**Hand-over note, visit to a university space-physics institute**

They need a small research satellite: a roughly spherical, spinning body with four solar paddles, plus a rolling stand to work on it. Their own staff service it with hand tools, plain machines and a hoist. Volume is two sets a year.

**Launcher (fixed)**
- Round foot flange, 210 mm across, upper flank sloped 15° for the stage's clamp band. A 6 mm key drives the spin.
- 15 g along the axis; spin 2.8 rev/s.
- The paddles travel folded down round the third stage. They open without power before it spins up and burns, stay open, and report it.
- An open paddle's root must hold 230 N·m if the paddle stands above its joint, 115 N·m if below.

**Craft**
- 18 V supply; at least 25 W from the paddles in full sun, averaged over attitude.
- Room for about 18 kg of their radios and instruments, magnetometers among them. A scanner looks out at 45° to the spin axis. An inert motor, 76 mm across and 400 mm long, sits on the axis.
- Temperature control takes no electric power.
- Centre of mass within 0.5 mm of the spin axis, principal axis within 0.5°.
- At most 72 kg; 120 kg with the stand.
- Paddles, their arms and aerials off, it goes into a vacuum chamber 850 mm across and 850 mm high. Paddles open, it turns inside a 2.5 m circle.

**Stand**
- Turns all round. Tilts at least 20° each way with everything fitted, and to lying level with paddles, arms and aerials off. Locked, it holds 145 N·m.
- Craft and stand, paddles off, pass a door 1.2 m wide and 2 m high.

This is a premium product: mass and reliability come before cost on the craft. The stand should be plain.

We are a small general engineering shop with printing, sheet-metal, welding, turning and milling, and outside suppliers for castings, mouldings, forgings, spinnings, extrusions, coatings, electronics and standard parts.

**Design reasoning**

## What the launcher and the stand ask

I budget 64.4 kg for the craft and 46.8 kg for the stand, before its tilt gearbox and push bar.

- Launch: 64.4 kg × 147 m/s² = 9.5 kN into one 210 mm flange.
- Spin: 2.8 rev/s is 17.6 rad/s, so a paddle's middle, 0.75 m out, feels 232 m/s², about 24 g.
- Paddle root: 230 N·m, or 115 N·m for a low paddle.
- Stand: with paddles, arms and aerials off, about 54 kg remain, with their centre of mass some 0.27 m above the tilt axis. Lying level, that is 54 × 9.81 × 0.27 = 143 N·m, in line with the 145 N·m asked for.

## Choices that set the layout

| Question | Chosen | Alternative, and why it loses |
|---|---|---|
| What carries 15 g? | Launch ring, centre tube and one platform | A load-bearing shell: the dome must come off for service, and it is full of openings |
| Platform | Sandwich: 27 mm honeycomb, two 0.91 mm skins | A solid plate of equal stiffness is 16 mm thick and weighs 15 kg; skins and core weigh 2.5 kg |
| Paddle fold | One skewed hinge each | A level hinge leaves the canted paddle on edge, reaching 258 × sin 58° = 219 mm in toward the stage |
| Holding paddles open | Sprung pawl | Springs alone give about 1 N·m when open, against 230 |
| Tilt axis | Through the launch ring, 65 mm above the flange's face | At the centre of mass there is no moment, but the fork stands about 0.27 m higher, in front of the hull's panels |
| Moving the tilt | Self-locking worm gearbox, index pin, brakes | A 1 m pin wrench asks a hand force of only 145 N, but if that hand slips with the brakes off, the craft swings down |

## One path from the flange to the equipment

The launch ring has a 5 mm wall and four 48 mm windows. Between the windows 1,960 mm² remain, so 9.5 kN gives 4.8 MPa. One window gives access to the turn-on plug.

The platform bolts to the centre tube. With 40 kg on it at 15 g, the core shears round the 184 mm flange at 5.9 kN / (578 × 28 mm) = 0.36 MPa. Inside its rim, every screw meets an insert or sleeve bonded between the skins. Six units and two boards stand on top; two batteries and two units hang below. Instruments sit on a shelf above.

Four struts and a lower ring hold the lower edges of the hinge seats; the platform holds the upper edges.

## Paddles that fold by one turn

Two paddles rise 23° and two drop 24°, all canted 58° from level, so some cells face the sun at any attitude. Each hinge pin stands at 25° to the face of its seat, and the bracket is turned on that face by 20° (raised) or 43° (lowered). One stroke, of 120° or 75°, then swings the paddle down and turns it flat to the stage. The raised pair ends within 3° of plumb, the lowered pair within 10°.

Two torsion springs of 2.5 mm wire give 2 to 3 N·m folded and about 1 N·m open. That suits free fall. On the ground a hand must lift the paddle, which weighs about 9 N·m at the hinge.

At 230 N·m the pawl, 23 mm from the pin, takes 10 kN. On a catch of 11 × 8.2 mm that is 111 MPa. The 12 mm composite bush, seated over 11 mm, sees nearly 80 MPa at rest. The hinge pin bends at some 300 MPa; annealed 420 steel yields near 345 MPa, so its drawing must call for hardening. A microswitch reports each pawl.

The arm is a milled fork butt welded to a milled beam. The raised beam is 20 mm thick and 30 mm deep, with a 10 mm hole near the seam: about 80 MPa at 230 N·m, before the sideways bending and twist that the skewed hinge adds. Metal beside an unaged weld yields near 105 MPa. That is a thin margin, so those two must be worked out before release, and the beam thickened if they use it up. Each arm also gets a proof load.

The raised spar is weaker still. Just outside its socket the tube's section modulus is 770 mm³, so 230 N·m gives 299 MPa, and 6061-T6 yields near 276 MPa. It needs a thicker wall or 7075-T6.

## Heat and balance without power

Paint and polish set the mean temperature. A four-bladed vane on a bimetal spiral trims it: at 2.4° per kelvin, its 45° stroke takes 19 K. It changes one 638 mm² patch from black to white, under 0.9 W in full sun, so it can't rescue a wrong finish.

Eight trim stations on two planes take brass slugs of 100 g. One slug at 216 mm shifts the centre of mass by 0.34 mm.

## A fork that turns and tilts by hand

A steel post on four braked castors carries a spindle in a bronze sleeve. The cradle has 16 index holes, 22.5° apart. At 145 N·m the index pin, 44 mm from the pivot, carries 3.3 kN, or 67 MPa in shear. Bending across the 3 mm gap to the cheek is worse: 3.3 kN × 6.5 mm gives 440 MPa, so the pin is of alloy steel 42CrMo4, which yields at about 650 MPa when quenched and tempered in bar of the knob's size.

With that pin out, friction washers hold the cradle. Each brake screw, at 22 N·m, clamps 22 / (0.2 × 0.010) = 11 kN. Four faces at 14 mm and an assumed friction of 0.3 give 185 N·m. That is only 1.3 times the load, and the brakes are off while the cradle moves, so the gearbox must hold 1.5 × 145 = 218 N·m with its crank let go, as the load is itself an estimate. A stop screw limits tilt to one step while paddles and aerials are on.

## Materials and processes for two sets a year

No piece justifies a mould or a press die set; the sensor panel is pressed between simple form blocks.

| Pieces | Material | Process, and what it asks |
|---|---|---|
| Launch ring, centre tube | Aluminium 6061-T6 | Turned from thick tube; stepped round profiles |
| Hinge brackets | Aluminium 7075-T6 | Milled; pockets with cutter-sized corners |
| Seats, forks, beams | 6061-T6 | Milled; arm flanges faced after welding |
| Cap, cones, bottom shell | 5052-H32, 1.52 mm | Spun; 4 mm bends, lapped skirts on the dome |
| Waist, band panels | 5052-H32, 1.52 mm | Laser-cut, rolled; single curvature |
| Platform skins; lower ring | 6061-T6 | Laser-cut; skins bonded, the ring's cone routed |
| Spars | 6061-T6 tube, 22.2 × 3; the raised pair must be stronger | Sawn, drilled in a jig |
| Paddle skins | 5052-H32, 0.3 mm | Laser-cut, two shallow bends, bonded |
| Hinge pins; pawls | Stainless 420 | Turned, hardened and ground; milled |
| Stand frame | Steel S235 | Sawn, welded; pivot holes cut afterwards |
| Cheeks, cross plate | 6061-T6, 12.7 mm | Laser-cut, holes machined |

Honeycomb, cell strips, batteries, castors, the worm gearbox, bushes, disc springs, connectors and fasteners are bought.

## Leads across the hinges

Each paddle's lead runs along the outside of its arm in three clips, crosses the hinge in a slack loop, and plugs into the seat. Two paddles charge each 18 V, 4 Ah battery through diodes and a relay. Above the platform most leads form one loom round the motor mount. The rod aerials' leads part at two couplers, so the dome can lift off.

## Building it and getting back in

1. Join centre tube, launch ring, struts, lower ring, seats and hinges.
2. Add the platform, with its motor and underside units, then the upper units, boards and shelf.
3. Fit the bottom shell, band panels and dome. Plug in the dome's leads through its large window, then close that with the sensor panel.
4. Bolt on the paddles and try every latch.
5. On the stand, lower the fork's spindle into the post, hang the cradle on its pivots and set the brakes. Then lower the craft into the cradle; four toe clamps slide over its flange.

For service, the sensor panel and 16 waist screws free the dome. Four of those screws come out for hoist eyes.

## Check against the brief

| Target | Verdict |
|---|---|
| Flange, flank, key | Met: 210 mm, 15°, 6.2 mm notch |
| 15 g, 2.8 rev/s | To be tested |
| 230 and 115 N·m at the roots | 230 N·m missed until the raised spars are stronger: 299 MPa against 276 MPa. The rest to be tested, for the welds |
| Unpowered opening, fold round the stage, report | To be tested, on a mock-up of the stage, whose diameter we must still ask for |
| 18 V | Met while the cells give 1.3 V: 14 × 1.3 V = 18.2 V; at their nominal 1.2 V it is 16.8 V. At 20 °C the supply runs from 15.4 to 20.4 V; the institute is to confirm that its units take that |
| 25 W | To be tested; 18 V × 0.8 A = 14.4 W a face, and 14.4 W × 4 × 0.5 = 29 W before shadows, which have yet to be worked out |
| Equipment, motor, 45° view | Met: 12.1 kg of units + 5.9 kg of instruments = 18 kg; a 76.4 mm bore and 403 mm of height for the motor; the scanner looks through a 44 mm port. Not shown for the magnetometers, 172 mm from the steel motor's axis: measure the stray field there, and move them out if it swamps them |
| Unpowered temperature control | Needs a heat balance before the finishes are fixed, then a test in the chamber |
| Balance | To be tested on the spin table |
| 72 kg; 120 kg | 72 kg met by estimate: 64.4 kg. 120 kg to be weighed: 111.2 kg by estimate, which leaves 8.8 kg for the gearbox, the push bar and the stronger spars |
| Chamber 850 × 850 mm | Met: 745 mm over the hinge brackets, 755 mm high over the rod aerials' feet |
| 2.5 m circle | Met: 2.2 m |
| Full turn; 20° tilt; level | Full turn met: endless. Tilt missed until the gearbox is worked out: the cradle reaches 22.5°, and 90° in four steps, but between steps only a hand holds it |
| 145 N·m locked | Met by the index pin, at 440 MPa against 650 MPa; brake friction and the gearbox's hold to be tested |
| Door 1.2 × 2 m | Met: 1.07 m over the arms if they stay on, 1.10 m over the castors, rolled through two legs first, 1.77 m high |
| Cost | Not costed |

Weak spots:
- With the castors braked and turned inward, a push of about 390 N at the waist tips the upright stand: 1,091 N × 0.43 m / 1.19 m. Tilted, it takes less. It must be pushed low, so the stand needs a low push bar and a warning plate, which aren't in the model yet. The legs reach 650 mm to the castors' swivels, because at 436 mm a push of 1,063 N × 0.278 m / 1.19 m, about 250 N, would do it. They also keep the centre of mass 280 mm inside the tipping line with the craft level.
- The paddles can't fold on the stand, because the fork is in the way. The craft must be hoisted first; whether that suits the institute is an open question to it.

I have yet to work out the gearbox: its size and ratio, its room beside the brakes, and how it drives a cheek, since the pivot pins are keyed to the fork and don't turn. The model that follows doesn't have it, and is tilted by the pin wrench. I won't release the stand until the gearbox, the push bar and the warning plate are in.

design.py (build123d, millimetres) builds the pieces and their assembly, and ends with product, the parts list, where each made piece names the folder of its shop programs. Its other words: bodies: what moves as one, the first standing still; joins: how the copies of a body hold; joints: a tree, each at 0 in the pose drawn; stops: copies that meet at the end of a range; followers: pushed along until they touch; springs: their two ends; cables: drawn only; order: each copy with the way it comes from, and how far; show: about six seconds of the product at work; yearly: how many are made in a year; spec: the ratings, loads, sizes and flows of such a product; drives: what moves each axis. Part 1 of 5:

FILE: design.py
from collections import namedtuple
from math import acos, asin, atan2, ceil, cos, degrees, floor, hypot, radians, sin, sqrt, tan

from build123d import *


# ---------------------------------------------------------------- stand, heights from the floor
POST_D, POST_WALL = 73, 6
PIPE_D, PIPE_WALL = 42, 3.5
BASE_AZ, FORK_AZ = 8, -12
LEG_Z, LEG_REACH = 130, 650  # the reach, to the castor's swivel, raises the push at the craft's waist that tips the stand to about 390 N
FOOT_L, FOOT_W, FOOT_H, FOOT_SOCKET, FOOT_SOCKET_D = 100, 70, 60, 22, 42.4
FOOT_TOE, FOOT_SLANT, FOOT_HOLE_X, FOOT_HOLE = 44, 15, (15, 52), (6, 15)  # the toe from the castor's swivel; the side holes from the heel, and their size
POST_Z, SWIVEL_Z, HUB_TOP = 100, 365, 551
SWIVEL_D, SWIVEL_SEAT, SWIVEL_L, SWIVEL_FLANGE = 50, 62, 100, 2  # bronze sleeve in the post
SPINDLE_COLLAR, SPINDLE_SPIGOT = 6, 25
KEEPER_DROP, KEEPER_AZ, KEEPER_D, KEEPER_GROOVE_D, KEEPER_GROOVE_W = 38, -85, 5, 40, 7
HUB_CAP_T, GUSSET_T = 4.76, 6.35
BAR_Z, FORK_HALF = 526, 378
HUB_GUSSET, CORNER_GUSSET, GUSSET_NOSE = (165, 93), (72, 72), 5
BLOCK_W, BLOCK_Z, BLOCK_H, BLOCK_VENT_Z, BLOCK_VENT_D = 50, 840, 105, 12, 4
PIVOT_Z, PIVOT_D, PIVOT_L, PIVOT_HEAD_D, PIVOT_HEAD_H = 923, 16, 49, 40, 7
PIVOT_BUSH = (16, 18, 12)  # bore, seat, length
# Each cheek is squeezed between two friction washers by a pack of nested disc springs. With 22 N m on each brake screw the cradle stays at any tilt up to level.
# Half a turn of each screw lets the brake off.
FRICTION_WASHER, SPOT_FACE, BRAKE_PACK, BRAKE_SCREW, BRAKE_RECESS, BRAKE_OFF = (16.5, 40, 4), (41, 1), 8, (10, 20), (20.5, 19), 180
PIVOT_KEY_X, PIVOT_KEYWAY = -16, (10, 7.1, 3)  # a dog-point screw lets the pin slide but not turn
INDEX_R, INDEX_COUNT, INDEX_D, INDEX_THREAD, INDEX_PITCH = 44, 16, 8, 10, 1.5
KNOB_D, KNOB_H, KNOB_NECK_D, KNOB_NECK_H, INDEX_NOSE, INDEX_TAPER, INDEX_THREAD_L = 60, 12, 30, 8, 11, (1.2, 4), 25
TILT = 360 / INDEX_COUNT
# A stop screw keeps paddles and aerials off the fork. With them and the arms taken off it comes out, and the cradle indexes on until the craft lies level
TILT_STOP_R, TILT_STOP_D, TILT_STOP_L, TILT_STOP_THREAD, TILT_GROOVE_DEPTH, TILT_GROOVE_PLAY = 56, 10, 60, 18, 8, 0.2
CHEEK_T, CHEEK_W, CHEEK_FLANK, CHEEK_TOP_R = 12.7, 290, 44, 28
CHEEK_X = FORK_HALF - BLOCK_W / 2 + SPOT_FACE[1] - FRICTION_WASHER[2]  # outer face
PLATE_L, PLATE_W, PLATE_T, PLATE_CORNER, PLATE_Z, PLATE_HOLE = 610, 280, 12.7, 4, 854, 150
LEDGE_W, LEDGE_T = 68, 9.53
# The cradle is tilted, with the brakes off, by a 1 m pin wrench in two index holes of a cheek
PLATE_BOLT_X, PLATE_BOLT_Y, PLATE_SLOT_L = 286, (-122, -55, 122), 15  # in slots, so that the cheeks are set to the fork as it was welded
ADAPTER_R, ADAPTER_BORE_R, ADAPTER_H, ADAPTER_FLOOR, ADAPTER_BOLT_R = 131, 88, 18, 4, 119
# Four toe clamps lie flush in the adapter ring. Each rests on a heel and on the launch ring's ramp, whose cone its toe matches: 1.4 kN on 320 mm2.
# One turn of its screw lets it slide back, clear of the flange.
TOE_AZ, TOE_R, TOE_W, TOE_PLAY, TOE_TRAVEL, TOE_HEEL_R, TOE_RELIEF, TOE_SCREW, TOE_RECESS = 45, 97, 40, 0.4, 9, 126, 0.5, (6, 25), (11, 6.5)
KEY_AZ, KEY_R, KEY_D, KEY_L, KEY_PLAY = 90, 101, 6, 20, 0.2  # a dowel in a notch of the launch ring clocks the craft
CRAFT_Z = PLATE_Z + ADAPTER_FLOOR

# ---------------------------------------------------------------- shell, heights from the separation plane
SKIN, SKIN_BEND, SKIN_LAP, SKIN_PLAY = 1.52, 4, 22, 0.15
WAIST_PLAY = 0.3  # round the rim ring
TOOLING_D, TOOLING_Z = 2.5, 460  # three pins set the height of the shoulder's skirt, and the waist is strapped round it before its seam is welded
BODY_R, BAND_R = 330, 303
WAIST_Z, RIM_LIP = 328, 9.53
OUTLINE = [(41, 736), (64, 736), (195, 679), (266, 598), (BODY_R, 472), (BODY_R, WAIST_Z)]
BOTTOM = [(106, 93), (116, 93), (200, 124), (296, 182)]
SEAT_AZ = -38.5  # first hinge; the others follow at right angles
CAP_SCREW_AZ, CAP_SCREWS, CAP_SCREW_Z = -79, 8, 669
WAIST_SCREW_AZ, WAIST_SCREWS, WAIST_SCREW_Z, DOUBLER_H, DOUBLER_T = -95, 16, 339, 22, 0.61
HOIST_POINTS, HOIST_THREAD = (2, 7, 10, 15), 6  # these four waist screws come out for the swivel eyes of the hoist's spreader
BOTTOM_SCREW_AZ, BOTTOM_SCREWS, BOTTOM_SCREW_R = -90, 12, 283
TIE_POST_R, TIE_POST_SPREAD = 216, 11
DOME_POST_AZ, DOME_POST_Z = -207, (624, 541)  # two more tie posts, above the pale panel
STRAP_W, STRAP_R, STRAP_T, STRAP_BEND, STRAP_NECK_R = (72, 52), (294, 165), 0.91, 1, 205
PANEL_AZ, PANEL_SPAN, PANEL_TOP = -174.5, 78, 529
WINDOWS = {"large": (-20.5, 28, 405, 96), "small": (23.5, 17.5, 405, 70)}  # degrees off the panel's middle, degrees wide, height, tall
WINDOW_R, WINDOW_LAP, WINDOW_SCREW_OFF = 5, 12, 7
SLIT_AZ, SLIT_Z, SLIT_W, SLIT_L, SLIT_SCREW_Y, SLIT_SCREW_Z = -25, 408, 7, 104, 13, 22
WAIST_SEAM_AZ, WAIST_SPAN, SUN_SENSOR_T, MICROPHONE_H = 51, 359.95, 22, 11
BAND_SPAN, BAND_SCREW_IN, BAND_SCREW_Z = 59.8, 2.6, (207, 282)
TRIM_SCREW_Y, TRIM_SCREW_Z, TRIM_SIZE = (-20, 6), (239, 267), (46, 44, 12)
BAND_POSTS = [(-9, 285), (9, 210)]  # degrees off the panel's middle, height
COLLAR_R, COLLAR_BORE_R, COLLAR_TOP = 40.8, 33, 750
ROD_AZ, ROD_R, ROD_D, ROD_TOP, ROD_FOOT, ROD_FOOT_SCREW = -96, 52, 11, 908, (16, 40, 16), 14
ROD_THREAD, ROD_RELIEF = 8, (3.1, 3.15)  # radius and width of the relief
AERIAL_ROOT_R, AERIAL_KNEE, AERIAL_TIP_Z, AERIAL_W, AERIAL_T = 152, (240, -165), -566, (32, 13), 2.28
AERIAL_FOOT, AERIAL_FOOT_SCREW, AERIAL_TAB, AERIAL_TAPER_Z, AERIAL_BEND = (26, 52, 8), 21, 22, (85, -145), 3
AERIAL_SADDLE_R, AERIAL_SKIN_HOLES = 480, (13, 9)  # the insulator is hollowed to sit on the cone; the skin stays clear of the feed and of the other screw
VANE_AZ, VANE_Z, VANE_R, VANE_BLADE, VANE_SWING = -68.5, 535, 64, 44, 45
VANE_LIFT, VANE_T, VANE_H, VANE_RIM, VANE_RIB, VANE_HUB_R = 11, 1.2, 4.76, 2, 6, 13
VANE_BASE_AF, VANE_BASE_T, VANE_BASE_BEND, VANE_SCREW_Y, VANE_GAP = 106, 2.28, 364, 42, 0.25
VANE_POST_D, VANE_AXLE_D, VANE_PIN_R, VANE_PIN_D = 8, 4, 18, 2.5
# The bimetal spiral under the vane turns it 2.4 deg and gives 0.22 N mm a kelvin, so the stroke takes 19 K; spinning, its ball bearing drags 0.1 N mm
COIL_TURNS, COIL_T, COIL_H, COIL_Z = 7, 0.3, 6.5, 3.7
VANE_BEARING, VANE_RINGS, VANE_SHOULDER_D = (VANE_AXLE_D, 9, 4, 10.3, 1), (5.4, 7.8), 5.2  # bore, seat, width, flange and its thickness; the rings' facing sides
PATCH, PATCH_T = (20, 38, 26, 48), 0.61  # inner width, outer width, from and to the pivot
HIDDEN_PATCH_AZ = 180 - VANE_SWING  # in the cold the blades leave two black patches and cover the white and the dark one

# ---------------------------------------------------------------- frame
RING_R, RING_WALL, RING_H, RING_FOOT_R, RING_FOOT_H = 96, 5, 88, 105, 3
RING_RAMP = 15  # the foot's upper flank, for the launcher's V clamp band
RING_PLATE_AZ, RING_PLATE_SPAN, RING_PLATE_H, RING_PLATE_SCREW = (-122, -58), 26, 12, 8  # two small plates on the top flange; degrees to each screw
RING_TOP_R, RING_TOP_H, RING_HOLE_D, RING_HOLE_Z, RING_HOLE_AZ = 100, 13, 48, 47, -94
PILOT_R, PILOT_H, RING_BOLT_R, TUBE_BOLTS = 75, 3, 83, 8
TUBE_BORE_R, TUBE_R, TUBE_FLANGE_R, TUBE_FLANGE_H, STRUT_FLANGE_R = 71, 74, 92, 10, 108
BAND_Z, BAND_TOP = 189, WAIST_Z - RIM_LIP
# The platform is a bonded sandwich, closed by the rim ring. At 15 g its skins carry 50 MPa round the centre tube, and its core 0.4 MPa of shear
DECK_SKIN, DECK_CORE, DECK_GLUE, DECK_PILOT = 0.91, 27, 0.1, (5, 4)  # the pilot ring's width and height
DECK_T = 2 * DECK_SKIN + DECK_CORE
DECK_Z = BAND_TOP + DECK_T
# Every screw meets an insert that is bonded to both skins: its diameter by the screw's size, tapped or plain
INSERT_D, INSERT_THREAD_L, SLEEVE_D = {3: 10, 4: 10}, 10, {4: 12, 5: 12, 8: 20}
LOWER_RING_IN, LOWER_RING_T, LOWER_RING_RIM, LOWER_RING_FILLET, EAR_R, EAR_W = 270, 19.05, 4.5, 4.76, 244, 26
STRUT_W, STRUT_WALL, STRUT_BOLT_R, STRUT_END = 19, 1.6, (101, 256), 9
RIM_R, RIM_W, RIM_LEAD_IN = BODY_R - SKIN - WAIST_PLAY, 9, 1.7
RIM_SCREWS, RIM_SCREW_DEPTH = 8, 7  # from below, so that the lower skin's edge cannot peel
DOME_PIN_AZ, DOME_PIN_Z, DOME_PIN = PANEL_AZ + 5, WAIST_Z + 5, (4, 10)  # clocks the dome
MOUNT_R, MOUNT_BORE_R, MOUNT_FLANGE_R, MOUNT_FLANGE_H, MOUNT_BOLT_R = 41, 38.2, 57, 8, 50
SHELF_Z, SHELF_T, SHELF_POST_R, SHELF_POST_D, SHELF_CORNER = 470, 4.76, 240, 12, 14
SHELF_WINDOW_R, SHELF_WINDOW_D = 118, 76
MOTOR_D, MOTOR_L, NOZZLE_THROAT_D, NOZZLE_D, NOZZLE_L = 76, 331, 26, 62, 68

# ---------------------------------------------------------------- hinge seats: x outward from the floor of the seat
SEAT_R, SEAT_Z, SEAT_BACK, SEAT_FLOOR, SEAT_HALF = 288, 254, 16, 6, 100
SEAT_POCKET, SEAT_BACK_POCKET, SEAT_CORNER = (132, 115), (148, 108), 7
SEAT_STRIP, SEAT_STRIP_SCREWS, SEAT_STRIP_PITCH = (11.5, 129), 5, 20  # down each side of the opening
SEAT_SCREW_X, SEAT_SCREW_Y = -10.5, (-55, 55)
GROMMET_AT, SEAT_RECESS = (-8, -41), 22  # the floor is thinned behind the grommet and the socket

# ---------------------------------------------------------------- hinges: y along the pin, x outward, angles from x toward z
HINGE_YAW, HINGE_STANDOFF, BASE_T, BASE_HALF, CLEVIS_FILLET = 25, 48, 9, 20, 6.6
MID_LUG, LUG_IN, LUG_OUT, LUG_R, LUG_FLARE = 2.5, 45.2, 53, 12, 26
# The side plate is a thin web, with a rib round its edge and its window, a second one under its top edge and one along its base, and a boss at each pin
SIDE_PLATE, SIDE_PLATE_ROUND = [(-80, -20), (-25, -30), (13, -10), (13, 35), (-35, 68), (-80, 26)], (10, 12, 10, 5)
WEB_T, RIB_W, RIB_FILLET, RIB_PITCH, BASE_RIB_X, BOSS_WALL = 2.8, 2.5, 1.7, 11, -61, 3.5
LUG_WINDOW_AT, LUG_WINDOW_D = (-35, 6), 28
MIDDLE_PLATE, MIDDLE_PLATE_ROUND = [(-60, -20), (-25, -30), (13, -10), (13, 42), (-60, 42)], (10, 12, 10)
# Between the two plates the base rises to carry the upper bolts: at the hinge's rated 230 N m each of those takes 3.7 kN, under its preload of 6
BASE_TOP, BASE_STEP_Y = 38, -35
CLEVIS_BOLT, CLEVIS_BOLT_U, CLEVIS_BOLT_Z, CLEVIS_DOWEL_U = 6, (-29, 20), (-12, 30), (-29, 20)
PIN_D, PIN_HEAD_D, PIN_HEAD_H, PIN_FLATS, PIN_THREAD, PIN_THREAD_L = 12, 17, 4, 13, 8, 12.5
PIN_RELIEF = (3.1, 2)  # radius and width of the thread's relief
PIN_PLAY = 0.2  # the nut clamps its washer on the pin's shoulder, and leaves the lugs free
HINGE_BUSH = (PIN_D, 14, 12, 20, 1)
LEG_IN, LEG_OUT, CAM_REACH, FORK_FILLET, FORK_KNEE = 32, 44, 41, 6.5, 20
# At 230 N m the pawl takes 10 kN: 110 MPa on the lobe's catch, 80 MPa in the bush, and some 300 MPa of bending in the pin
CAM_R, LOBE_R, HORN_R, CAM_FILLET = 18, 28, 39, 1.65
STOP_D, STOP_L, OPEN_STOP, FOLD_STOP = 8, 55, (33, 88), (33, 218)  # radius and angle; both stops and the pawl's pivot span two lugs
HORN_SEAT = 5  # degrees that the open stop sinks into its round seat in the horn; the spar's own spring takes the opening blow
SPRING_WIRE, SPRING_R, SPRING_TURNS, SPRING_Y, SPRING_PRELOAD = 2.5, 17.5, 7, (4.6, 30.2), 60
SPRING_PIN_D, ANCHOR_D, SPRING_PIN_L, SPRING_ANCHOR, SPRING_DRIVER = 4, 6, 16, (27, 150), (27, 10)  # radius and angle
ARBOR_D, ARBOR_BORE_D, ARBOR_L = 27, PIN_D + 0.2, 28.9
PAWL_AT, PAWL_T, PAWL_W, PAWL_BOSS_R, PAWL_TAIL, PAWL_LIFT, PAWL_PLAY = (-(CAM_R + LOBE_R) / 2, 32), 12, LOBE_R - CAM_R, 9, (30, 2.5), 23, 0.1
PAWL_PIVOT_D = 10
PAWL_CORNER, PAWL_REST, PAWL_TAB = 1.8, 6, (26, 5, 41)  # a finger on the tab lifts the pawl, until the tab lands on the open stop: length, width, angle
PAWL_PIN_AT, PAWL_PIN_D, PAWL_ARBOR_D = (-15, 5.75), 2.5, 13
PAWL_SPACER_D, PAWL_SPACER_L, PAWL_SHOULDER = 17, 30.2, 20.8  # its shoulder keeps the spring's leg on the pawl's pin
PAWL_WIRE, PAWL_SPRING_R, PAWL_TURNS, PAWL_SPRING_Y, PAWL_PRELOAD = 1.4, 8, 4, (24.4, 32), 55
SWITCH_X, SWITCH_PRESSED, NUT_PLATE = -43.5, 0.85, (16, 6, 1.9)
BEAM_CLIP_IN, FORK_CLIP_IN, CLIP_DEPTH = 32, 24, 6
FLANGE_W, FLANGE_CORNER, FLANGE_BOLT, ARM_FLANGE_T, SPAR_FLANGE_T = 42, 5.5, 15.5, 7, 5
FLANGE_DOWELS = [(17, 0), (4, 17)]  # the paddle goes on one way only
BEAM_T, BEAM_FILLET, BEAM_SIDE_FILLET, ELBOW_HOLE = 20, 4.2, 3.05, (14, 10)  # the raised beam's hole: from the elbow, and its size

# Each kind of arm: tilt of its seat, stroke, angle of its fork and half its height, the outside and the inside of its plan, where the beam starts and the way that face looks,
# the beam's depth there and at its flange, the open paddle's root (outward, sideways, up) with its spar's heading and rise,
# the side of the beam that its lead runs on, and that lead's socket in a free corner of the seat (y, z, and the angle at which the plug points).
# Fork and beam are each milled from billet and butt welded with 5356; the welder bevels the seam, fills it and dresses it flush, so it is drawn whole.
Arm = namedtuple("Arm", "tilt stroke angle half bridge opening elbow facing depth root heading rise lead_side socket")
RAISED = Arm(20, 120, 26, 15, [(66, -LEG_OUT), (104, 6), (83, 36), (58, LEG_OUT)], [(44, LEG_IN), (74, 12), (74, -11), (58, -LEG_IN)], (93.5, 21, 6), (10, 7, 0), (30, 22),
             (565, -12, 308), 3, 23, -1, (-32, -37, 100))
LOWERED = Arm(43, 75, -4, 12, [(56, -LEG_OUT), (82, 21), (69, 36), (46, LEG_OUT)], [(41, LEG_IN), (42, 16), (59, -3), (47, -LEG_IN)], (64, 19, -12), (0, 0, -1), (26, 18),
              (512, -114, 131), -2, -24, 1, (52, 37, 165))
ARMS = [RAISED, LOWERED, RAISED, LOWERED]

# ---------------------------------------------------------------- paddles: x along the spar, y across
CANT, PADDLE_HALF, MODULES, MODULE_START, MODULE_PITCH, MODULE_W, MODULE_TIP = 122, 258.5, 10, -6, 48.5, 46, 3
SPAR_D, SPAR_WALL, SPAR_ROOT, SPAR_TIP, CORD_HOLE_X, CORD_HOLE_D = 22.2, 3, 46, 578, 532, 4
SOCKET_D, SOCKET_BORE_D, SOCKET_L, SOCKET_SCREW_X = 28, 22.3, 28, 19
CLIP_HALF, CLIP_T, CLIP_SCREW, CLIP_HOLE_D, CLIP_HOLE_AT = 22, 1.21, 12, 2, (19, 18)
MODULE_SKIN, MODULE_BEND = 0.3, 0.5  # one skin on each face runs over the spar and both wedges; a glass scrim in the bond insulates the cells from it
CORE_CELL, CORE_NOTCH = 9.5, 1.5  # the honeycomb's open cells show at its edges
ROW_W, ROW_GAP, ROW_L, CELL_T, SHINGLES = 21.5, 2, 235, 0.9, 5
BUS_WIRES = [(CLIP_HALF - 6, MODULE_START - 4), (CLIP_HALF - 2, MODULE_START - 8)]  # plus and minus, on the clips and clear of the cells: how far from the spar, and where each turns round the root
RIBBON_W, RIBBON_T = 1.5, 0.15  # each strip's two taped end ribbons

# ---------------------------------------------------------------- equipment
UNIT, UNIT_R, UNDER_R, BATTERY, BATTERY_R = (120, 84, 80), 210, 175, (232, 92, 67), 160
UNIT_FLANGE, UNIT_SCREW_IN = (16, 4), 14  # every unit is bolted down by its own base, which also takes its heat to the platform
PLUG_D, PLUG_L, PLUG_Z, JACK_D, JACK_Y = 18, 14, 24, 9, 22
# Stations of the platform, 45 degrees apart. These, the instruments' places and three slugs bring the centre of mass and the principal axis onto the spin axis
UNITS = {"VHF transmitter-1": 5, "Command receiver-1": 1, "Digital unit-1": 7, "VHF transmitter-2": 6, "VLF receiver-1": 3, "Command decoder-1": 2}
BOARD_STATIONS = (0, 4)  # the signal board lies behind the large window, where the dome's leads are plugged in
# Four trim stations on the shelf and four on the lower ring, and those that carry a slug; the slugs are faced to weight on the spin table
SLUG_D, SLUG_H, SLUG_R, SLUGS = 28, 20, (216, 285), (0, 6, 7)
COUPLER_AT, COUPLER_PITCH, COUPLER_Z, COUPLER_FOOT, COUPLER_W, COUPLER_T = (275, 66), 18, 28, 18, 34, 1.9  # the rod aerials' leads part here
BOARD, BOARD_T, BOARD_HOLE_IN, PLUG_ROW_Y, PIN_PITCH = (120, 90), 1.6, 5, 33, 2.5
RISER_R, FEED_R, EYELET_D, EYELET_BORE_D, EYELET_FLANGE = 250, 112, 18, 15, (22, 2)  # lined cable holes in the platform
# The leads are laced into one loom round the motor mount: where they leave it, its radius, the degrees between its ties, and the pitch of its lanes
HARNESS_R, LOOM_R, LOOM_STEP, LANE_PITCH = 105, 70, 15, 3.2
RISER_CLAMP_R = 200  # each riser's leads are clamped on their way to the loom
LEAD_ON_FLANGE = ([(-36, 9, -25), (-55, 2, -25)], [(-41, 26, 4), (-56, 25, -2)])  # raised and lowered: round the flanges
LEAD_ON_FORK = ([(88, 27, 22), (58, -62, 18), (40, -72, 7)], [(80, -10, -18), (42, -71, 16), (30, -70, 13)])  # before the last clip, and after it
LEAD_ON_SEAT = ([(19, -69, 5), (10, -59, -2)], [(37, -46, 58), (28, -18, 60)])
CAMERA_R, CAMERA_Z, CAMERA_AIM, CAMERA_D, CAMERA_BORE_D, CAMERA_L, CAMERA_BACK = 120, 524, 45, 50, 44, 110, 10
CAMERA_BOLT, CAMERA_BRACKET_W, CAMERA_BRACKET_T, CAMERA_BRACKET_BEND, CAMERA_FOOT, CAMERA_FOCUS = 15, 56, 4.76, 7, 36, 76
TURN_ON_AZ, TURN_ON_X, TURN_ON_T, TURN_ON_EDGE = RING_HOLE_AZ + 270, 58, 1.9, 7  # the plug is reached through a window of the launch ring
TUBE_PORT_AZ, TUBE_PORT_Z, TUBE_BUSH = SEAT_AZ + 180, 255, (5, 7, 4, 10, 1)  # bore, seat, length, flange and its thickness
PORT_D, MIRROR_T, EYE_D = 44, 6, 5
INSTRUMENT_FOOT, INSTRUMENT_JACK_Z = 4, 20
# Instruments on the shelf: azimuth from the first hinge, radius, base length and width.
INSTRUMENTS = {"Ion chamber": (225, 145, 116, 60), "Counter telescope": (135, 150, 116, 70), "Scintillation counter": (315, 135, 90, 60),
               "Fluxgate": (270, 172, 90, 22), "Search coil": (0, 172, 150, 22), "Camera counter": (90, 168, 90, 30)}
# The plugs of the power board and of the signal board.
BOARD_PLUGS = [
    {**{f"Paddle {k + 1}": (13 * k - 42, PLUG_ROW_Y) for k in range(4)}, **{f"Battery {k + 1}": (18 * k + 20, PLUG_ROW_Y) for k in range(2)},
     **{f"Outlet {k + 1}": (11 * k - 44, -PLUG_ROW_Y) for k in range(8)}, "Turn-on": (50, -2)},
    {**{name: (14 * k - 42, PLUG_ROW_Y) for k, name in enumerate([*INSTRUMENTS, "Sun sensor"])}, **{f"Latch {k + 1}": (14 * k - 42, -PLUG_ROW_Y) for k in range(4)},
     **{f"Microphone {k + 1}": (14 * k + 14, -PLUG_ROW_Y) for k in range(2)}, "Supply": (42, -PLUG_ROW_Y), "Data": (0, 8)}]

# ---------------------------------------------------------------- standard parts
PITCH = {2: 0.4, 3: 0.5, 4: 0.7, 5: 0.8, 6: 1, 8: 1.25, 10: 1.5, 12: 1.75}
CLEAR = {2: 2.4, 3: 3.4, 4: 4.5, 5: 5.5, 6: 6.6, 8: 9, 10: 11}
PAN_HEAD = {2: (4, 1.6), 3: (5.6, 2.4), 4: (8, 3.1), 5: (9.5, 3.7)}
CAP_HEAD = {3: (5.5, 2.5), 4: (7, 3), 5: (8.5, 4), 6: (10, 5), 8: (13, 6), 10: (16, 8)}  # diameter, key
BUTTON_HEAD = (10.5, 3.3, 4)  # M6: diameter, height, key
NUT = {3: (5.5, 2.4), 4: (7, 3.2)}  # across flats, height
WASHER = (8.4, 16, 1.6)  # M8
LOCK_NUT = (13, 6.8, 9.2)  # M8: across flats, height of the hexagon and over all
DOG_SCREW = (10, 16, 7, 5)  # thread, length, diameter and length of its point
DISC, DISC_CONE, DISC_SQUEEZE = (10.2, 20, 1.1), 0.45, 0.31  # disc spring: bore, outside, thickness; its free cone, and what the screw takes of that
TAG, TAG_T, TAG_RISE = {3: (3.2, 5.5, 4.5, 7.5, 3, 1.4), 4: (4.3, 7, 5.5, 8.5, 3.5, 1.6)}, 0.3, 45  # solder tags: hole, ring, to the bend, tail, its width, eye
P_CLIP, RISER_CLAMP, LOOM_CLAMP = (3, 0.8, 6, 6.5), (10, 1.2, 10, 11), (17.5, 1.2, 10, 15)  # cable, wall, width, from the screw to the cable
COUPLER = (6.35, 8, 2, 9, 11)  # SMA: thread, across flats, thickness of flange and nut, ends in front of and behind the flange's face
SMA_PITCH, CLINCH_HOLE, LEAD_IN = 0.706, 4.2, 0.4
CASTOR_D, CASTOR_W, CASTOR_H, CASTOR_OFF, CASTOR_HUB, CASTOR_AXLE = 75, 25, 100, 30, 32, 8  # wheel, tread, height, trail, hub, axle bolt
CASTOR_PLATE, CASTOR_BOLTS, CASTOR_HOLE, CASTOR_T, CASTOR_RACE = (77, 67), (61.5, 51.5), 8.2, 2.5, (50, 9)
CASTOR_AXLE_AT, CASTOR_RIVET_AT, CASTOR_PEDAL_TIP = (-CASTOR_OFF, 0, CASTOR_D / 2 - CASTOR_H), (-45, 0, -19.75), (-90.2, -27.25)
# Circular connectors: threads in the panel and for the plug with the first one's pitch, flange, tail, solder cups, depth and core of the mouth, contacts and their size, nut.
Socket = namedtuple("Socket", "panel mate pitch flange tail cup deep core contacts pin nut")
M12_SOCKET = Socket(16, 12, 1.5, (20, 4), 15, 4, 9, 8.4, [(x, y) for x in (-2.05, 2.05) for y in (-2.05, 2.05)], 1.5, (19, 3))  # T-coded, for power: IEC 61076-2-111
M8_SOCKET = Socket(10, 8, 0.75, (13, 3), 12, 3, 7, 5.4, [(1.47, 0.85), (-1.47, 0.85), (0, -1.7)], 1, (12, 2.5))  # A-coded: IEC 61076-2-104
TURN_ON_PLUG, PADDLE_PLUG = (15, 28), (10, 9, 10, 15, 24)  # grip and length; ring and its length, body, from the socket to the bend, arm
SWITCH_L = 19.8  # case length
SWITCH_H = 10.2  # case height
SWITCH_T = 6.4  # case thickness
SWITCH_BELOW = 2.9  # mounting holes above the case's foot
SWITCH_PITCH = 9.5  # between the mounting holes
SWITCH_HOLE = 2.35  # mounting hole
SWITCH_PX = -2.5  # plunger from the middle, along x
SWITCH_PD = 2  # plunger diameter
SWITCH_TX = [-8, 0.8, 8]  # terminals along x
SWITCH_TERM_W = 3.2  # terminal width
SWITCH_TERM_L = 6.4  # terminal length
SWITCH_TERM_T = 0.5  # terminal thickness
SWITCH_EYE = 1.6  # hole in the terminal
SWITCH_FREE = 8.9  # actuator's top at rest, above the holes
GROMMET_HOLE = 12  # hole in the panel
GROMMET_T = 3  # panel thickness
GROMMET_BORE = 8  # bore, for the cable
GROMMET_OD = 16  # flange diameter
GROMMET_F = 2  # flange thickness, each side
GROMMET_H = 7  # height over all
STANDOFF_M = 3  # thread, major diameter
STANDOFF_L = 10  # length
STANDOFF_AF = 5.5  # width across flats
STANDOFF_STUD = 6  # stud length, and thread depth, of the male-female kind


# ================================================================ shared features
BASE = (Align.CENTER, Align.CENTER, Align.MIN)
HANGING = (Align.CENTER, Align.CENTER, Align.MAX)
X, Y, Z = Vector(1, 0, 0), Vector(0, 1, 0), Vector(0, 0, 1)

# A hole from its mouth along a way. Kinds: drill, ream and tap go through; flat is a counterbore; short is drilled to depth; blind is tapped to depth, over a longer core hole.
Bore = namedtuple("Bore", "at along d depth kind chamfer", defaults=["drill", 0])


def cut_bores(bores, lead=1.5):
    for d, depth, kind, size in dict.fromkeys(b[2:] for b in bores):
        mouths = [Plane(Vector(b.at) - Vector(b.along).normalized() * lead, z_dir=b.along) for b in bores if b[2:] == (d, depth, kind, size)]
        with Locations(*mouths):
            Cylinder(d / 2, lead + depth, align=BASE, mode=Mode.SUBTRACT)
            if kind == "blind":
                Cylinder((d - PITCH[d]) / 2, lead + depth + 3 * PITCH[d], align=BASE, mode=Mode.SUBTRACT)
            if size:
                with Locations((0, 0, lead - size)):
                    Cone(d / 2 + 2 * size, d / 2 - size, 3 * size, align=BASE, mode=Mode.SUBTRACT)


def eased(bores, size=LEAD_IN):
    """The same holes, with a lead-in for what is pressed or slid into them."""
    return [b._replace(chamfer=size) for b in bores]


def tight(d):
    """The reamer for a pressed m6 pin."""
    return round(d - max(0.01, round(0.003 * d, 2)), 2)


def polar(r, azimuth, z=0.0):
    return Vector(r * cos(radians(azimuth)), r * sin(radians(azimuth)), z)


def azimuth_of(p):
    return degrees(atan2(p.Y, p.X))


def side(r, angle, y=0.0):
    """A point of a hinge, by radius and angle about its pin."""
    return Vector(r * cos(radians(angle)), y, r * sin(radians(angle)))


def ring_of(first, count):
    return [first + 360 * k / count for k in range(count)]


def point(frame, at):
    return (frame * Pos(at)).position


def way(frame, along):
    return point(frame, along) - frame.position


def facing(at, outward):
    """The place of a screw whose head bears at this point."""
    return Plane(Vector(at), z_dir=Vector(outward)).location


def heads(bores, above=0.0):
    return [facing(Vector(b.at) - Vector(b.along).normalized() * above, -Vector(b.along)) for b in bores]


def moved(frame, bores):
    return [b._replace(at=point(frame, b.at), along=way(frame, b.along)) for b in bores]


def beneath(bores, gap, d, depth, kind="tap"):
    """The holes that the same screws meet in the next piece."""
    return [Bore(Vector(b.at) + Vector(b.along).normalized() * gap, b.along, d, depth, kind) for b in bores]


def deeper(bores):
    """Holes that must break out of a curved sheet all round."""
    return [b._replace(depth=b.depth + 0.5) for b in bores]


def from_behind(bores):
    """The same holes, entered at their other ends."""
    return [b._replace(at=Vector(b.at) + Vector(b.along).normalized() * b.depth, along=-Vector(b.along)) for b in bores]


def left_of(a, b):
    run = (Vector(b) - Vector(a)).normalized()
    return Vector(-run.Y, run.X)


def shifted(line, by):
    """A polyline moved to its left; by: one distance, or one for each leg."""
    by = by if isinstance(by, list) else [by] * (len(line) - 1)
    normals = [left_of(a, b) for a, b in zip(line, line[1:])]
    out = [Vector(line[0]) + normals[0] * by[0]]
    for corner, n, m, p, q in zip(line[1:], normals, normals[1:], by, by[1:]):
        out.append(Vector(corner) + Vector(p * m.Y - q * n.Y, q * n.X - p * m.X) / (n.X * m.Y - n.Y * m.X))
    return out + [Vector(line[-1]) + normals[-1] * by[-1]]


def toward(a, b, distance):
    return Vector(a) + (Vector(b) - Vector(a)).normalized() * distance


def rounded(corners, radii=None):
    """A sketch from its corners; radii: {number of a corner: radius}."""
    corners = [Vector(c) for c in corners]
    area = sum(a.cross(b).Z for a, b in zip(corners, corners[1:] + corners[:1]))
    with BuildSketch(mode=Mode.PRIVATE) as sketch:
        Polygon(*(corners if area > 0 else corners[::-1]), align=None)
        for k, radius in (radii or {}).items():
            fillet(sketch.vertices().sort_by_distance(corners[k])[0], radius)
    return sketch.sketch


def sector(r, first, last):
    with BuildSketch(mode=Mode.PRIVATE) as sketch:
        with BuildLine():
            rim = CenterArc((0, 0), r, first, last - first)
            Polyline(rim @ 1, (0, 0), rim @ 0)
        make_face()
    return sketch.sketch


def sheet_section(line, t, r):
    """The section of a sheet that lies to the left of a polyline and bends with the inside radius r."""
    line, n, radii = [Vector(p) for p in line], len(line), {}
    for k in range(1, n - 1):
        turns_left = (line[k] - line[k - 1]).cross(line[k + 1] - line[k]).Z > 0
        radii[k], radii[2 * n - 1 - k] = (r + t, r) if turns_left else (r, r + t)
    return rounded(line + shifted(line, t)[::-1], radii)


def turned(profile, bores=()):
    """A round piece about z from its (radius, height) corners."""
    with BuildPart() as piece:
        revolve(Plane.XZ * rounded(profile), Axis.Z)
        cut_bores(bores)
    return piece.part


def plate(sketch, t, bores=()):
    with BuildPart() as piece:
        extrude(sketch, t, dir=Z)
        cut_bores(bores)
    return piece.part


def on_cone(a, b, azimuth, r=None, z=None):
    """The place on the cone from a to b at a radius or height: z out of the skin, x from a toward b."""
    a, b = Vector(a), Vector(b)
    p = a + (b - a) * ((r - a.X) / (b.X - a.X) if z is None else (z - a.Y) / (b.Y - a.Y))
    run, out = (b - a).normalized(), left_of(a, b) * (1 if b.Y < a.Y else -1)
    return Plane(polar(p.X, azimuth, p.Y), x_dir=polar(run.X, azimuth, run.Y), z_dir=polar(out.X, azimuth, out.Y)).location


def radial(r, azimuth, z, d, depth, kind="drill"):
    return Bore(polar(r, azimuth, z), polar(-1, azimuth), d, depth, kind)


def down(frame, spots, d, depth, kind="drill", z=0.0):
    return moved(frame, [Bore((x, y, z), -Z, d, depth, kind) for x, y in spots])


def circle_of(r, z, first, count, along, d, depth, kind="drill"):
    return [Bore(polar(r, a, z), along, d, depth, kind) for a in ring_of(first, count)]


def corners_of(half_x, half_y):
    return [(sx * half_x, sy * half_y) for sx in (-1, 1) for sy in (-1, 1)]


# ================================================================ standard parts
def make_pan_screw(d, length):
    head_d, head_h = PAN_HEAD[d]
    with BuildPart() as screw:
        revolve(Plane.XZ * rounded([(0, -length), (0.38 * d, -length), (d / 2, 0.12 * d - length), (d / 2, 0), (head_d / 2, 0),
                                    (head_d / 2, 0.45 * head_h), (0.3 * head_d, head_h), (0, head_h)]), Axis.Z)
        with Locations((0, 0, head_h)):
            for turn in (0, 90):
                Box(0.52 * head_d, 0.12 * head_d, head_h, rotation=(0, 0, turn), mode=Mode.SUBTRACT)
    return screw.part


def make_cap_screw(d, length):
    head_d, key = CAP_HEAD[d]
    with BuildPart() as screw:
        revolve(Plane.XZ * rounded([(0, -length), (0.38 * d, -length), (d / 2, 0.12 * d - length), (d / 2, 0), (head_d / 2, 0),
                                    (head_d / 2, 0.9 * d), (head_d / 2 - 0.1 * d, d), (0, d)]), Axis.Z)
        with BuildSketch(Plane.XY.offset(d)):
            RegularPolygon(key / 2, 6, major_radius=False)
        extrude(amount=-0.55 * d, mode=Mode.SUBTRACT)
    return screw.part


def make_set_screw(d, length):
    with BuildPart() as screw:
        Cylinder(d / 2, length, align=HANGING)
        chamfer(screw.edges().sort_by(Axis.Z)[0], 0.1 * d)
        with BuildSketch():
            RegularPolygon(d / 4, 6, major_radius=False)
        extrude(amount=-0.6 * d, mode=Mode.SUBTRACT)
    return screw.part


def make_button_screw(length):
    head_d, head_h, key = BUTTON_HEAD
    with BuildPart() as screw:
        with BuildSketch(Plane.XZ):
            with BuildLine():
                Polyline((key / 2 + 0.5, head_h), (0, head_h), (0, -length), (2.4, -length), (3, 0.6 - length), (3, 0), (head_d / 2, 0), (head_d / 2, 0.5))
                RadiusArc((head_d / 2, 0.5), (key / 2 + 0.5, head_h), -head_d / 2)
            make_face()
        revolve(axis=Axis.Z)
        with BuildSketch(Plane.XY.offset(head_h)):
            RegularPolygon(key / 2, 6, major_radius=False)
        extrude(amount=-2.1, mode=Mode.SUBTRACT)
    return screw.part


def make_dog_screw():
    d, length, point_d, point_l = DOG_SCREW
    with BuildPart() as screw:
        add(make_set_screw(d, length - point_l))
        Cylinder(point_d / 2, length, align=HANGING)
        with BuildSketch():
            RegularPolygon(d / 4, 6, major_radius=False)
        extrude(amount=-0.6 * d, mode=Mode.SUBTRACT)
    return screw.part


def hexagon_nut(d, flats, height):
    with BuildPart() as nut:
        with BuildSketch():
            RegularPolygon(flats / 2, 6, major_radius=False)
            Circle(d / 2, mode=Mode.SUBTRACT)
        extrude(amount=height)
    return nut.part


def make_washer(bore, d, t):
    return turned([(bore / 2, 0), (d / 2, 0), (d / 2, t), (bore / 2, t)])


def make_disc_spring():
    """DIN 2093, as squeezed; its outer edge stands on z = 0."""
    (bore, d, t), cone = DISC, DISC_CONE - DISC_SQUEEZE
    return turned([(bore / 2, cone), (d / 2, 0), (d / 2, t), (bore / 2, t + cone)])


def tag_eye(d):
    _, _, bend, tail, wide, _ = TAG[d]
    return Vector(bend, 0, TAG_T / 2) + side(tail - wide / 2, TAG_RISE)


def make_solder_tag(d):
    hole, ring, bend, tail, wide, eye = TAG[d]
    with BuildPart() as tag:
        extrude(Plane.XZ * sheet_section([(0, 0), (bend, 0), Vector(bend, 0) + polar(tail, TAG_RISE)], TAG_T, TAG_T), wide / 2, both=True)
        Cylinder(ring / 2, TAG_T, align=BASE)
        Hole(hole / 2, 2 * TAG_T)
        cut_bores([Bore(tag_eye(d), side(-1, TAG_RISE + 90), eye, TAG_T)], TAG_T)
    return tag.part


def make_p_clip(size, screw):
    """The cable runs along x."""
    cable, wall, wide, off = size
    with BuildPart() as clip:
        with BuildSketch(Plane.YZ):
            with Locations((off, cable / 2 + wall)):
                Circle(cable / 2 + wall)
            with Locations((off, 0)):
                Rectangle(off + wide / 2 + 0.5, 2 * wall, align=(Align.MAX, Align.MIN))
            with Locations((off, cable / 2 + wall)):
                Circle(cable / 2, mode=Mode.SUBTRACT)
        extrude(amount=wide / 2, both=True)
        cut_bores([Bore((0, 0, 0), Z, screw + 0.2, 2 * wall)])
    return clip.part


def make_coupler():
    """The underside of its flange lies on z = 0."""
    d, flats, t, front, back = COUPLER
    with BuildPart() as coupler:
        with BuildSketch():
            RegularPolygon(flats / 2, 6, major_radius=False)
        extrude(amount=t)
        with Locations((0, 0, -back)):
            Cylinder(d / 2, back + front, align=BASE)
    return coupler.part


def make_lock_nut():
    """ISO 7040, M8."""
    (flats, hexagon, high), bore = LOCK_NUT, PIN_THREAD / 2
    r, corner = flats / 2, 0.58 * flats
    with BuildPart() as nut:
        with BuildSketch():
            RegularPolygon(r, 6, major_radius=False)
        extrude(amount=high)
        revolve(Plane.XZ * rounded([(bore, 0), (r, 0), (corner, 0.8), (corner, hexagon - 0.8), (r, hexagon), (0.47 * flats, hexagon), (0.4 * flats, high), (bore, high)]),
                Axis.Z, mode=Mode.INTERSECT)
    return nut.part


def make_dowel(d, length):
    with BuildPart() as dowel:
        Cylinder(d / 2, length, align=BASE)
        chamfer(dowel.edges().filter_by(GeomType.CIRCLE), 0.1 * d)
    return dowel.part


def make_flanged_bush(bore, seat, length, flange_d, flange_t):
    """The underside of its flange lies on z = 0."""
    return turned([(bore / 2, flange_t - length), (seat / 2 - 0.3, flange_t - length), (seat / 2, flange_t - length + 0.5), (seat / 2, 0),
                   (flange_d / 2, 0), (flange_d / 2, flange_t), (bore / 2, flange_t)])


def make_clinch_nut():
    """M3; its body stands on z = 0, its shank is pressed into the sheet."""
    return turned([(1.5, -0.9), (CLINCH_HOLE / 2, -0.9), (CLINCH_HOLE / 2, 0), (3.15, 0), (3.15, 1.5), (1.5, 1.5)])


def standoff_hexagon():
    with BuildPart(mode=Mode.PRIVATE) as hexagon:
        Cylinder(0.59 * STANDOFF_AF, STANDOFF_L, align=BASE)
        chamfer(hexagon.edges().filter_by(GeomType.CIRCLE), 0.08 * STANDOFF_AF)  # turned ends, which cut the hexagon's corners
        with BuildSketch():
            RegularPolygon(STANDOFF_AF / 2, 6, major_radius=False, rotation=30)
        extrude(amount=STANDOFF_L, mode=Mode.INTERSECT)
    return hexagon.part


def make_standoff():
    with BuildPart() as standoff:
        add(standoff_hexagon())
        Cylinder(STANDOFF_M / 2, STANDOFF_L, align=BASE, mode=Mode.SUBTRACT)
    return standoff.part


def make_board_post():
    pitch = PITCH[STANDOFF_M]
    with BuildPart() as standoff:
        add(standoff_hexagon())
        with Locations((0, 0, STANDOFF_L)):
            Cylinder(STANDOFF_M / 2, STANDOFF_STUD, align=HANGING, mode=Mode.SUBTRACT)
        Cylinder(STANDOFF_M / 2 - 0.65 * pitch, 1.5 * pitch, align=HANGING)  # undercut
        with Locations((0, 0, -1.5 * pitch)):
            Cylinder(STANDOFF_M / 2, STANDOFF_STUD - 1.5 * pitch, align=HANGING)  # stud
        chamfer(standoff.edges().group_by(Axis.Z)[0], 0.6 * pitch)
    return standoff.part


def make_grommet():
    with BuildPart() as grommet:
        with Locations((0, 0, GROMMET_F / 2), (0, 0, -GROMMET_T - GROMMET_F / 2)):
            Cylinder(GROMMET_OD / 2, GROMMET_F)
        fillet(grommet.edges(), 0.4 * GROMMET_F)
        with Locations((0, 0, -GROMMET_T / 2)):
            Cylinder(GROMMET_HOLE / 2, GROMMET_T)  # the groove that the panel sits in
        with Locations((0, 0, GROMMET_F)):
            Cylinder(GROMMET_BORE / 2, GROMMET_H, align=HANGING, mode=Mode.SUBTRACT)
        fillet(grommet.edges().filter_by(GeomType.CIRCLE).filter_by(lambda e: abs(e.radius - GROMMET_BORE / 2) < 0.01), 0.2 * GROMMET_F)
    return grommet.part


CASTOR_BORES = [Bore((x, y, -CASTOR_T), Z, CASTOR_HOLE, CASTOR_T) for x, y in corners_of(CASTOR_BOLTS[0] / 2, CASTOR_BOLTS[1] / 2)]


def across_castor(at):
    return Locations(Location(at, (90, 0, 0)))


def make_castor_plate():
    race_d, race_h = CASTOR_RACE
    crown = 2 * CASTOR_T + race_h + 0.2
    with BuildPart() as piece:
        with BuildSketch():
            RectangleRounded(*CASTOR_PLATE, 2.5 * CASTOR_T)
        extrude(amount=-CASTOR_T)
        revolve(Plane.XZ * rounded([(0, -CASTOR_T), (0.36 * race_d, -CASTOR_T), (0.46 * race_d, -CASTOR_T - 0.45 * race_h), (5, -CASTOR_T - 0.45 * race_h),
                                    (5, -crown), (7.4, -crown), (4.8, -crown - 2.4), (0, -crown - 2.4)]), Axis.Z)  # upper race and riveted king pin
        cut_bores(CASTOR_BORES)
    return piece.part


def make_castor_fork():
    race_d, race_h = CASTOR_RACE
    top, outside = -CASTOR_T - race_h, CASTOR_HUB + 2 * CASTOR_T
    with BuildPart() as fork:
        with BuildSketch(Plane.YZ):  # bent sheet: a crown and two legs
            with Locations((0, top - CASTOR_H)):
                RectangleRounded(outside, 2 * CASTOR_H, 2.5 * CASTOR_T)
                RectangleRounded(CASTOR_HUB, 2 * CASTOR_H - 2 * CASTOR_T, 1.5 * CASTOR_T, mode=Mode.SUBTRACT)
        extrude(amount=2 * CASTOR_D, both=True)
        with BuildSketch(Plane.XZ):
            for at, r in ((CASTOR_AXLE_AT, 1.3 * CASTOR_AXLE), (CASTOR_RIVET_AT, 5)):
                with Locations(at[::2]):
                    Circle(r)
            with Locations((0, top - race_h / 2)):
                Rectangle(race_d, race_h)
            make_hull()
        extrude(amount=CASTOR_D, both=True, mode=Mode.INTERSECT)
        with Locations((-race_d / 2 - CASTOR_D, 0, top)):  # the crown is open above the pedal
            Box(2 * CASTOR_D, CASTOR_HUB, 6 * CASTOR_T, mode=Mode.SUBTRACT)
        with Locations((0, 0, top)):  # lower race
            Cone(race_d / 2, 0.46 * race_d, 0.5 * race_h, align=BASE)
            Cylinder(5.1, 3 * race_h, mode=Mode.SUBTRACT)
        with across_castor(CASTOR_AXLE_AT):
            Cylinder(CASTOR_AXLE / 2, outside + 1.6 * CASTOR_AXLE)
        for s in (-1, 1):  # bolt head and nut
            with BuildSketch(Plane(Vector(CASTOR_AXLE_AT) + Y * s * outside / 2, X, Y * s)):
                RegularPolygon(0.8 * CASTOR_AXLE, 6, major_radius=False)
            extrude(amount=0.65 * CASTOR_AXLE)
        with across_castor(CASTOR_RIVET_AT):
            Cylinder(2.5, outside + 2)
    return fork.part


def make_castor_wheel():
    with BuildPart() as wheel:
        with across_castor(CASTOR_AXLE_AT):
            Cylinder(CASTOR_D / 2, CASTOR_W)
            fillet(wheel.edges().filter_by(GeomType.CIRCLE), 0.16 * CASTOR_W)
            Cylinder(0.38 * CASTOR_D, CASTOR_W, mode=Mode.SUBTRACT)
            Cylinder(0.38 * CASTOR_D, 0.94 * CASTOR_W)  # the rim, set in from the tread
            Cylinder(0.33 * CASTOR_D, CASTOR_W, mode=Mode.SUBTRACT)
            Cylinder(0.33 * CASTOR_D, 0.4 * CASTOR_W)  # the web
            Cylinder(0.9 * CASTOR_AXLE + 2, CASTOR_HUB - 0.4)
            Cylinder(CASTOR_AXLE / 2 + 0.1, CASTOR_HUB, mode=Mode.SUBTRACT)
    return wheel.part


def make_castor_pedal():
    x, _, z = CASTOR_RIVET_AT
    knee = (x - 0.18 * CASTOR_D, z - 2)
    with BuildPart() as pedal:
        for end, r in (((x, z), 4), (CASTOR_PEDAL_TIP, 1.3)):
            with BuildSketch(Plane.XZ):
                with Locations(end):
                    Circle(r)
                with Locations(knee):
                    Circle(1.3)
                make_hull()
            extrude(amount=CASTOR_HUB / 2 - 0.4, both=True)
        with across_castor(CASTOR_RIVET_AT):
            Cylinder(2.6, CASTOR_HUB, mode=Mode.SUBTRACT)
    return pedal.part


def make_socket(kind):
    """The underside of its flange lies on z = 0."""
    panel_r, mate_r, core_r, (flange_d, face) = kind.panel / 2, kind.mate / 2, kind.core / 2, kind.flange
    with BuildPart() as socket:
        revolve(Plane.XZ * rounded([(0, -kind.tail), (panel_r, -kind.tail), (panel_r, 0), (flange_d / 2, 0), (flange_d / 2, face), (mate_r, face), (mate_r, face - kind.deep),
                                    (core_r, face - kind.deep), (core_r, face - 0.5), (0, face - 0.5)]), Axis.Z)
        with Locations(*[(x, y, -kind.tail) for x, y in kind.contacts]):
            Cylinder(kind.pin / 2 + 0.2, kind.cup, align=HANGING)
        cut_bores(down(Pos(), kind.contacts, kind.pin + 0.05, kind.deep, z=face))
    return socket.part


def add_plug_nose(kind):
    """The screw and the pins, pointing down from z = 0."""
    Cylinder(kind.mate / 2, kind.deep - 2, align=HANGING)
    Cylinder(kind.core / 2 + 0.1, kind.deep, align=HANGING, mode=Mode.SUBTRACT)
    with Locations(*kind.contacts):
        Cylinder(kind.pin / 2, kind.deep - 3, align=HANGING)


def make_turn_on_plug():
    grip_d, grip_l = TURN_ON_PLUG
    with BuildPart() as plug:
        revolve(Plane.XZ * rounded([(0, 0), (grip_d / 2, 0), (grip_d / 2, grip_l / 2), (grip_d / 2 - 2, grip_l), (0, grip_l)]), Axis.Z)
        add_plug_nose(M12_SOCKET)
    return plug.part


def make_paddle_plug():
    """Angled: its cable leaves along x."""
    ring_d, ring_l, body_d, bend, arm = PADDLE_PLUG
    with BuildPart() as plug:
        revolve(Plane.XZ * rounded([(0, 0), (ring_d / 2, 0), (ring_d / 2, ring_l - 1), (body_d / 2 - 1, ring_l), (body_d / 2, ring_l + 1),
                                    (body_d / 2, bend + body_d / 2), (0, bend + body_d / 2)], {5: 3}), Axis.Z)
        with Locations(facing((0, 0, bend), X)):
            Cylinder(body_d / 2 - 0.8, arm, align=BASE)
        add_plug_nose(M8_SOCKET)
    return plug.part

def make_switch_case():
    top = SWITCH_H - SWITCH_BELOW
    with BuildPart() as case:
        with Locations((0, top - SWITCH_H / 2, SWITCH_T / 2)):
            Box(SWITCH_L, SWITCH_H, SWITCH_T)
        chamfer(case.edges().filter_by(Axis.Z), 0.4)
        with Locations((-SWITCH_PITCH / 2, 0, SWITCH_T / 2), (SWITCH_PITCH / 2, 0, SWITCH_T / 2)):
            Cylinder(SWITCH_HOLE / 2, SWITCH_T, mode=Mode.SUBTRACT)
        with Locations(Location((SWITCH_PX, top - 1, SWITCH_T / 2), (90, 0, 0))):
            Cylinder(SWITCH_PD / 2 + 0.05, 2.4, mode=Mode.SUBTRACT)  # the plunger's guide
        with BuildSketch(Plane.XY.offset(SWITCH_T - 1.2)):
            with Locations((0, top - SWITCH_H / 2)):
                Rectangle(SWITCH_L, SWITCH_H)
                Rectangle(SWITCH_L - 0.4, SWITCH_H - 0.4, mode=Mode.SUBTRACT)
        extrude(amount=0.15, mode=Mode.SUBTRACT)  # joint of case and cover
    return case.part


def make_switch_plunger():
    foot = SWITCH_H - SWITCH_BELOW - 1.2
    with BuildPart() as plunger:
        with Locations(Location((SWITCH_PX, (SWITCH_FREE + foot) / 2, SWITCH_T / 2), (90, 0, 0))):
            Cylinder(SWITCH_PD / 2, SWITCH_FREE - foot)
        fillet(plunger.edges().group_by(Axis.Y)[-1], SWITCH_PD / 5)
    return plunger.part


def make_switch_terminals():
    with BuildPart() as tabs:
        with Locations(*[(x, -SWITCH_BELOW - SWITCH_TERM_L / 2, SWITCH_T / 2) for x in SWITCH_TX]):
            Box(SWITCH_TERM_T, SWITCH_TERM_L, SWITCH_TERM_W)
        with Locations(*[Location((x, -SWITCH_BELOW - SWITCH_TERM_L + 2.2, SWITCH_T / 2), (0, 90, 0)) for x in SWITCH_TX]):
            Cylinder(SWITCH_EYE / 2, 2, mode=Mode.SUBTRACT)
    return tabs.part


# ================================================================ stand
POST_L = SWIVEL_Z - SWIVEL_FLANGE - POST_Z
HUB_Z = SWIVEL_Z + SPINDLE_COLLAR
FOOT_HEEL = FOOT_TOE - FOOT_L
LEG_END = LEG_REACH + FOOT_HEEL + FOOT_SOCKET
UPRIGHT_L = BLOCK_Z - BAR_Z
CHEEK_DROP = PIVOT_Z - (PLATE_Z - PLATE_T - LEDGE_T)
LEDGE_X = CHEEK_X - CHEEK_T  # where the ledge meets the cheek

POST_PROFILE = [(POST_D / 2 - POST_WALL, -POST_L), (POST_D / 2, -POST_L), (POST_D / 2, 0), (SWIVEL_SEAT / 2 + 0.5, 0), (SWIVEL_SEAT / 2, -0.5),
                (SWIVEL_SEAT / 2, -SWIVEL_L), (POST_D / 2 - POST_WALL, -SWIVEL_L)]
POST_BORES = [radial(POST_D / 2, KEEPER_AZ, SWIVEL_FLANGE - KEEPER_DROP, KEEPER_D, POST_WALL + 2, "tap")]
SLEEVE_R = SWIVEL_SEAT / 2 + 0.025  # pressed into the post
SLEEVE_PROFILE = [(SWIVEL_D / 2, -SWIVEL_L), (SLEEVE_R - 0.5, -SWIVEL_L), (SLEEVE_R, 1.5 - SWIVEL_L), (SLEEVE_R, -SWIVEL_FLANGE), (POST_D / 2, -SWIVEL_FLANGE),
                  (POST_D / 2, 0), (SWIVEL_D / 2 + 0.8, 0), (SWIVEL_D / 2, -0.8)]
SLEEVE_BORES = [radial(SWIVEL_SEAT / 2, KEEPER_AZ, -KEEPER_DROP, CLEAR[KEEPER_D], 9)]
JOURNAL_R, SPIGOT_R = SWIVEL_D / 2 - 0.04, POST_D / 2 - POST_WALL - 0.2
KEEPER_GROOVE = (-KEEPER_DROP - KEEPER_GROOVE_W / 2, -KEEPER_DROP + KEEPER_GROOVE_W / 2)
SPINDLE_PROFILE = [(0, -SWIVEL_L), (JOURNAL_R - 1, -SWIVEL_L), (JOURNAL_R, 1 - SWIVEL_L), (JOURNAL_R, KEEPER_GROOVE[0]), (KEEPER_GROOVE_D / 2, KEEPER_GROOVE[0]),
                   (KEEPER_GROOVE_D / 2, KEEPER_GROOVE[1]), (JOURNAL_R, KEEPER_GROOVE[1]), (JOURNAL_R, 0), (POST_D / 2, 0), (POST_D / 2, SPINDLE_COLLAR),
                   (SPIGOT_R, SPINDLE_COLLAR), (SPIGOT_R, SPINDLE_SPIGOT - 1), (SPIGOT_R - 1, SPINDLE_SPIGOT), (0, SPINDLE_SPIGOT)]
FOOT_BORES = [*beneath(CASTOR_BORES, CASTOR_T, 8, 16, "blind"),
              *[Bore((FOOT_HEEL + x, s * FOOT_W / 2, FOOT_H / 2), Y * -s, *FOOT_HOLE, "short") for x in FOOT_HOLE_X for s in (-1, 1)]]
BLOCK_PIVOT = PIVOT_Z - BLOCK_Z
BLOCK_BORES = [Bore((BLOCK_W / 2, 0, BLOCK_PIVOT), -X, *BRAKE_RECESS, "flat"), Bore((BLOCK_W / 2, 0, BLOCK_PIVOT), -X, PIVOT_D, BLOCK_W, "ream")]
BLOCK_SPOT_FACE = Bore((-BLOCK_W / 2, 0, BLOCK_PIVOT), X, *SPOT_FACE, "flat")
BLOCK_MOUTH = eased([Bore((SPOT_FACE[1] - BLOCK_W / 2, 0, BLOCK_PIVOT), X, PIVOT_D, 2)])
BLOCK_JIG_BORES = [Bore((PIVOT_KEY_X, 0, BLOCK_H), -Z, DOG_SCREW[0], BLOCK_H - BLOCK_PIVOT - 4, "tap"),
                   Bore((0, -BLOCK_W / 2, BLOCK_VENT_Z), Y, BLOCK_VENT_D, BLOCK_W / 2 + BLOCK_VENT_D, "short"), Bore((0, 0, 0), Z, BLOCK_VENT_D, BLOCK_VENT_Z, "short")]
INDEX_BORES = [Bore((BLOCK_W / 2, 0, BLOCK_PIVOT - INDEX_R), -X, INDEX_THREAD, INDEX_THREAD_L + 3, "blind"),
               Bore((BLOCK_W / 2, 0, BLOCK_PIVOT - INDEX_R), -X, INDEX_D, BLOCK_W, "ream")]
TILT_STOP_BORES = [Bore((BLOCK_W / 2, 0, BLOCK_PIVOT - TILT_STOP_R), -X, CLEAR[TILT_STOP_D], BLOCK_W - TILT_STOP_THREAD, "flat"),
                   Bore((TILT_STOP_THREAD - BLOCK_W / 2, 0, BLOCK_PIVOT - TILT_STOP_R), -X, TILT_STOP_D, TILT_STOP_THREAD, "tap")]
PIVOT_R = PIVOT_D / 2 - 0.03
PIVOT_HEAD_X = CHEEK_X - CHEEK_T - FRICTION_WASHER[2]
PIVOT_KEY_Z = PIVOT_HEAD_X - FORK_HALF - PIVOT_KEY_X
PIVOT_BORES = [Bore((0, 0, -PIVOT_L), Z, BRAKE_SCREW[0], 12, "blind")]
BRAKE_FLOOR_X = FORK_HALF + BLOCK_W / 2 - BRAKE_RECESS[1]
BRAKE_PACK_H = BRAKE_PACK * DISC[2] + DISC_CONE - DISC_SQUEEZE
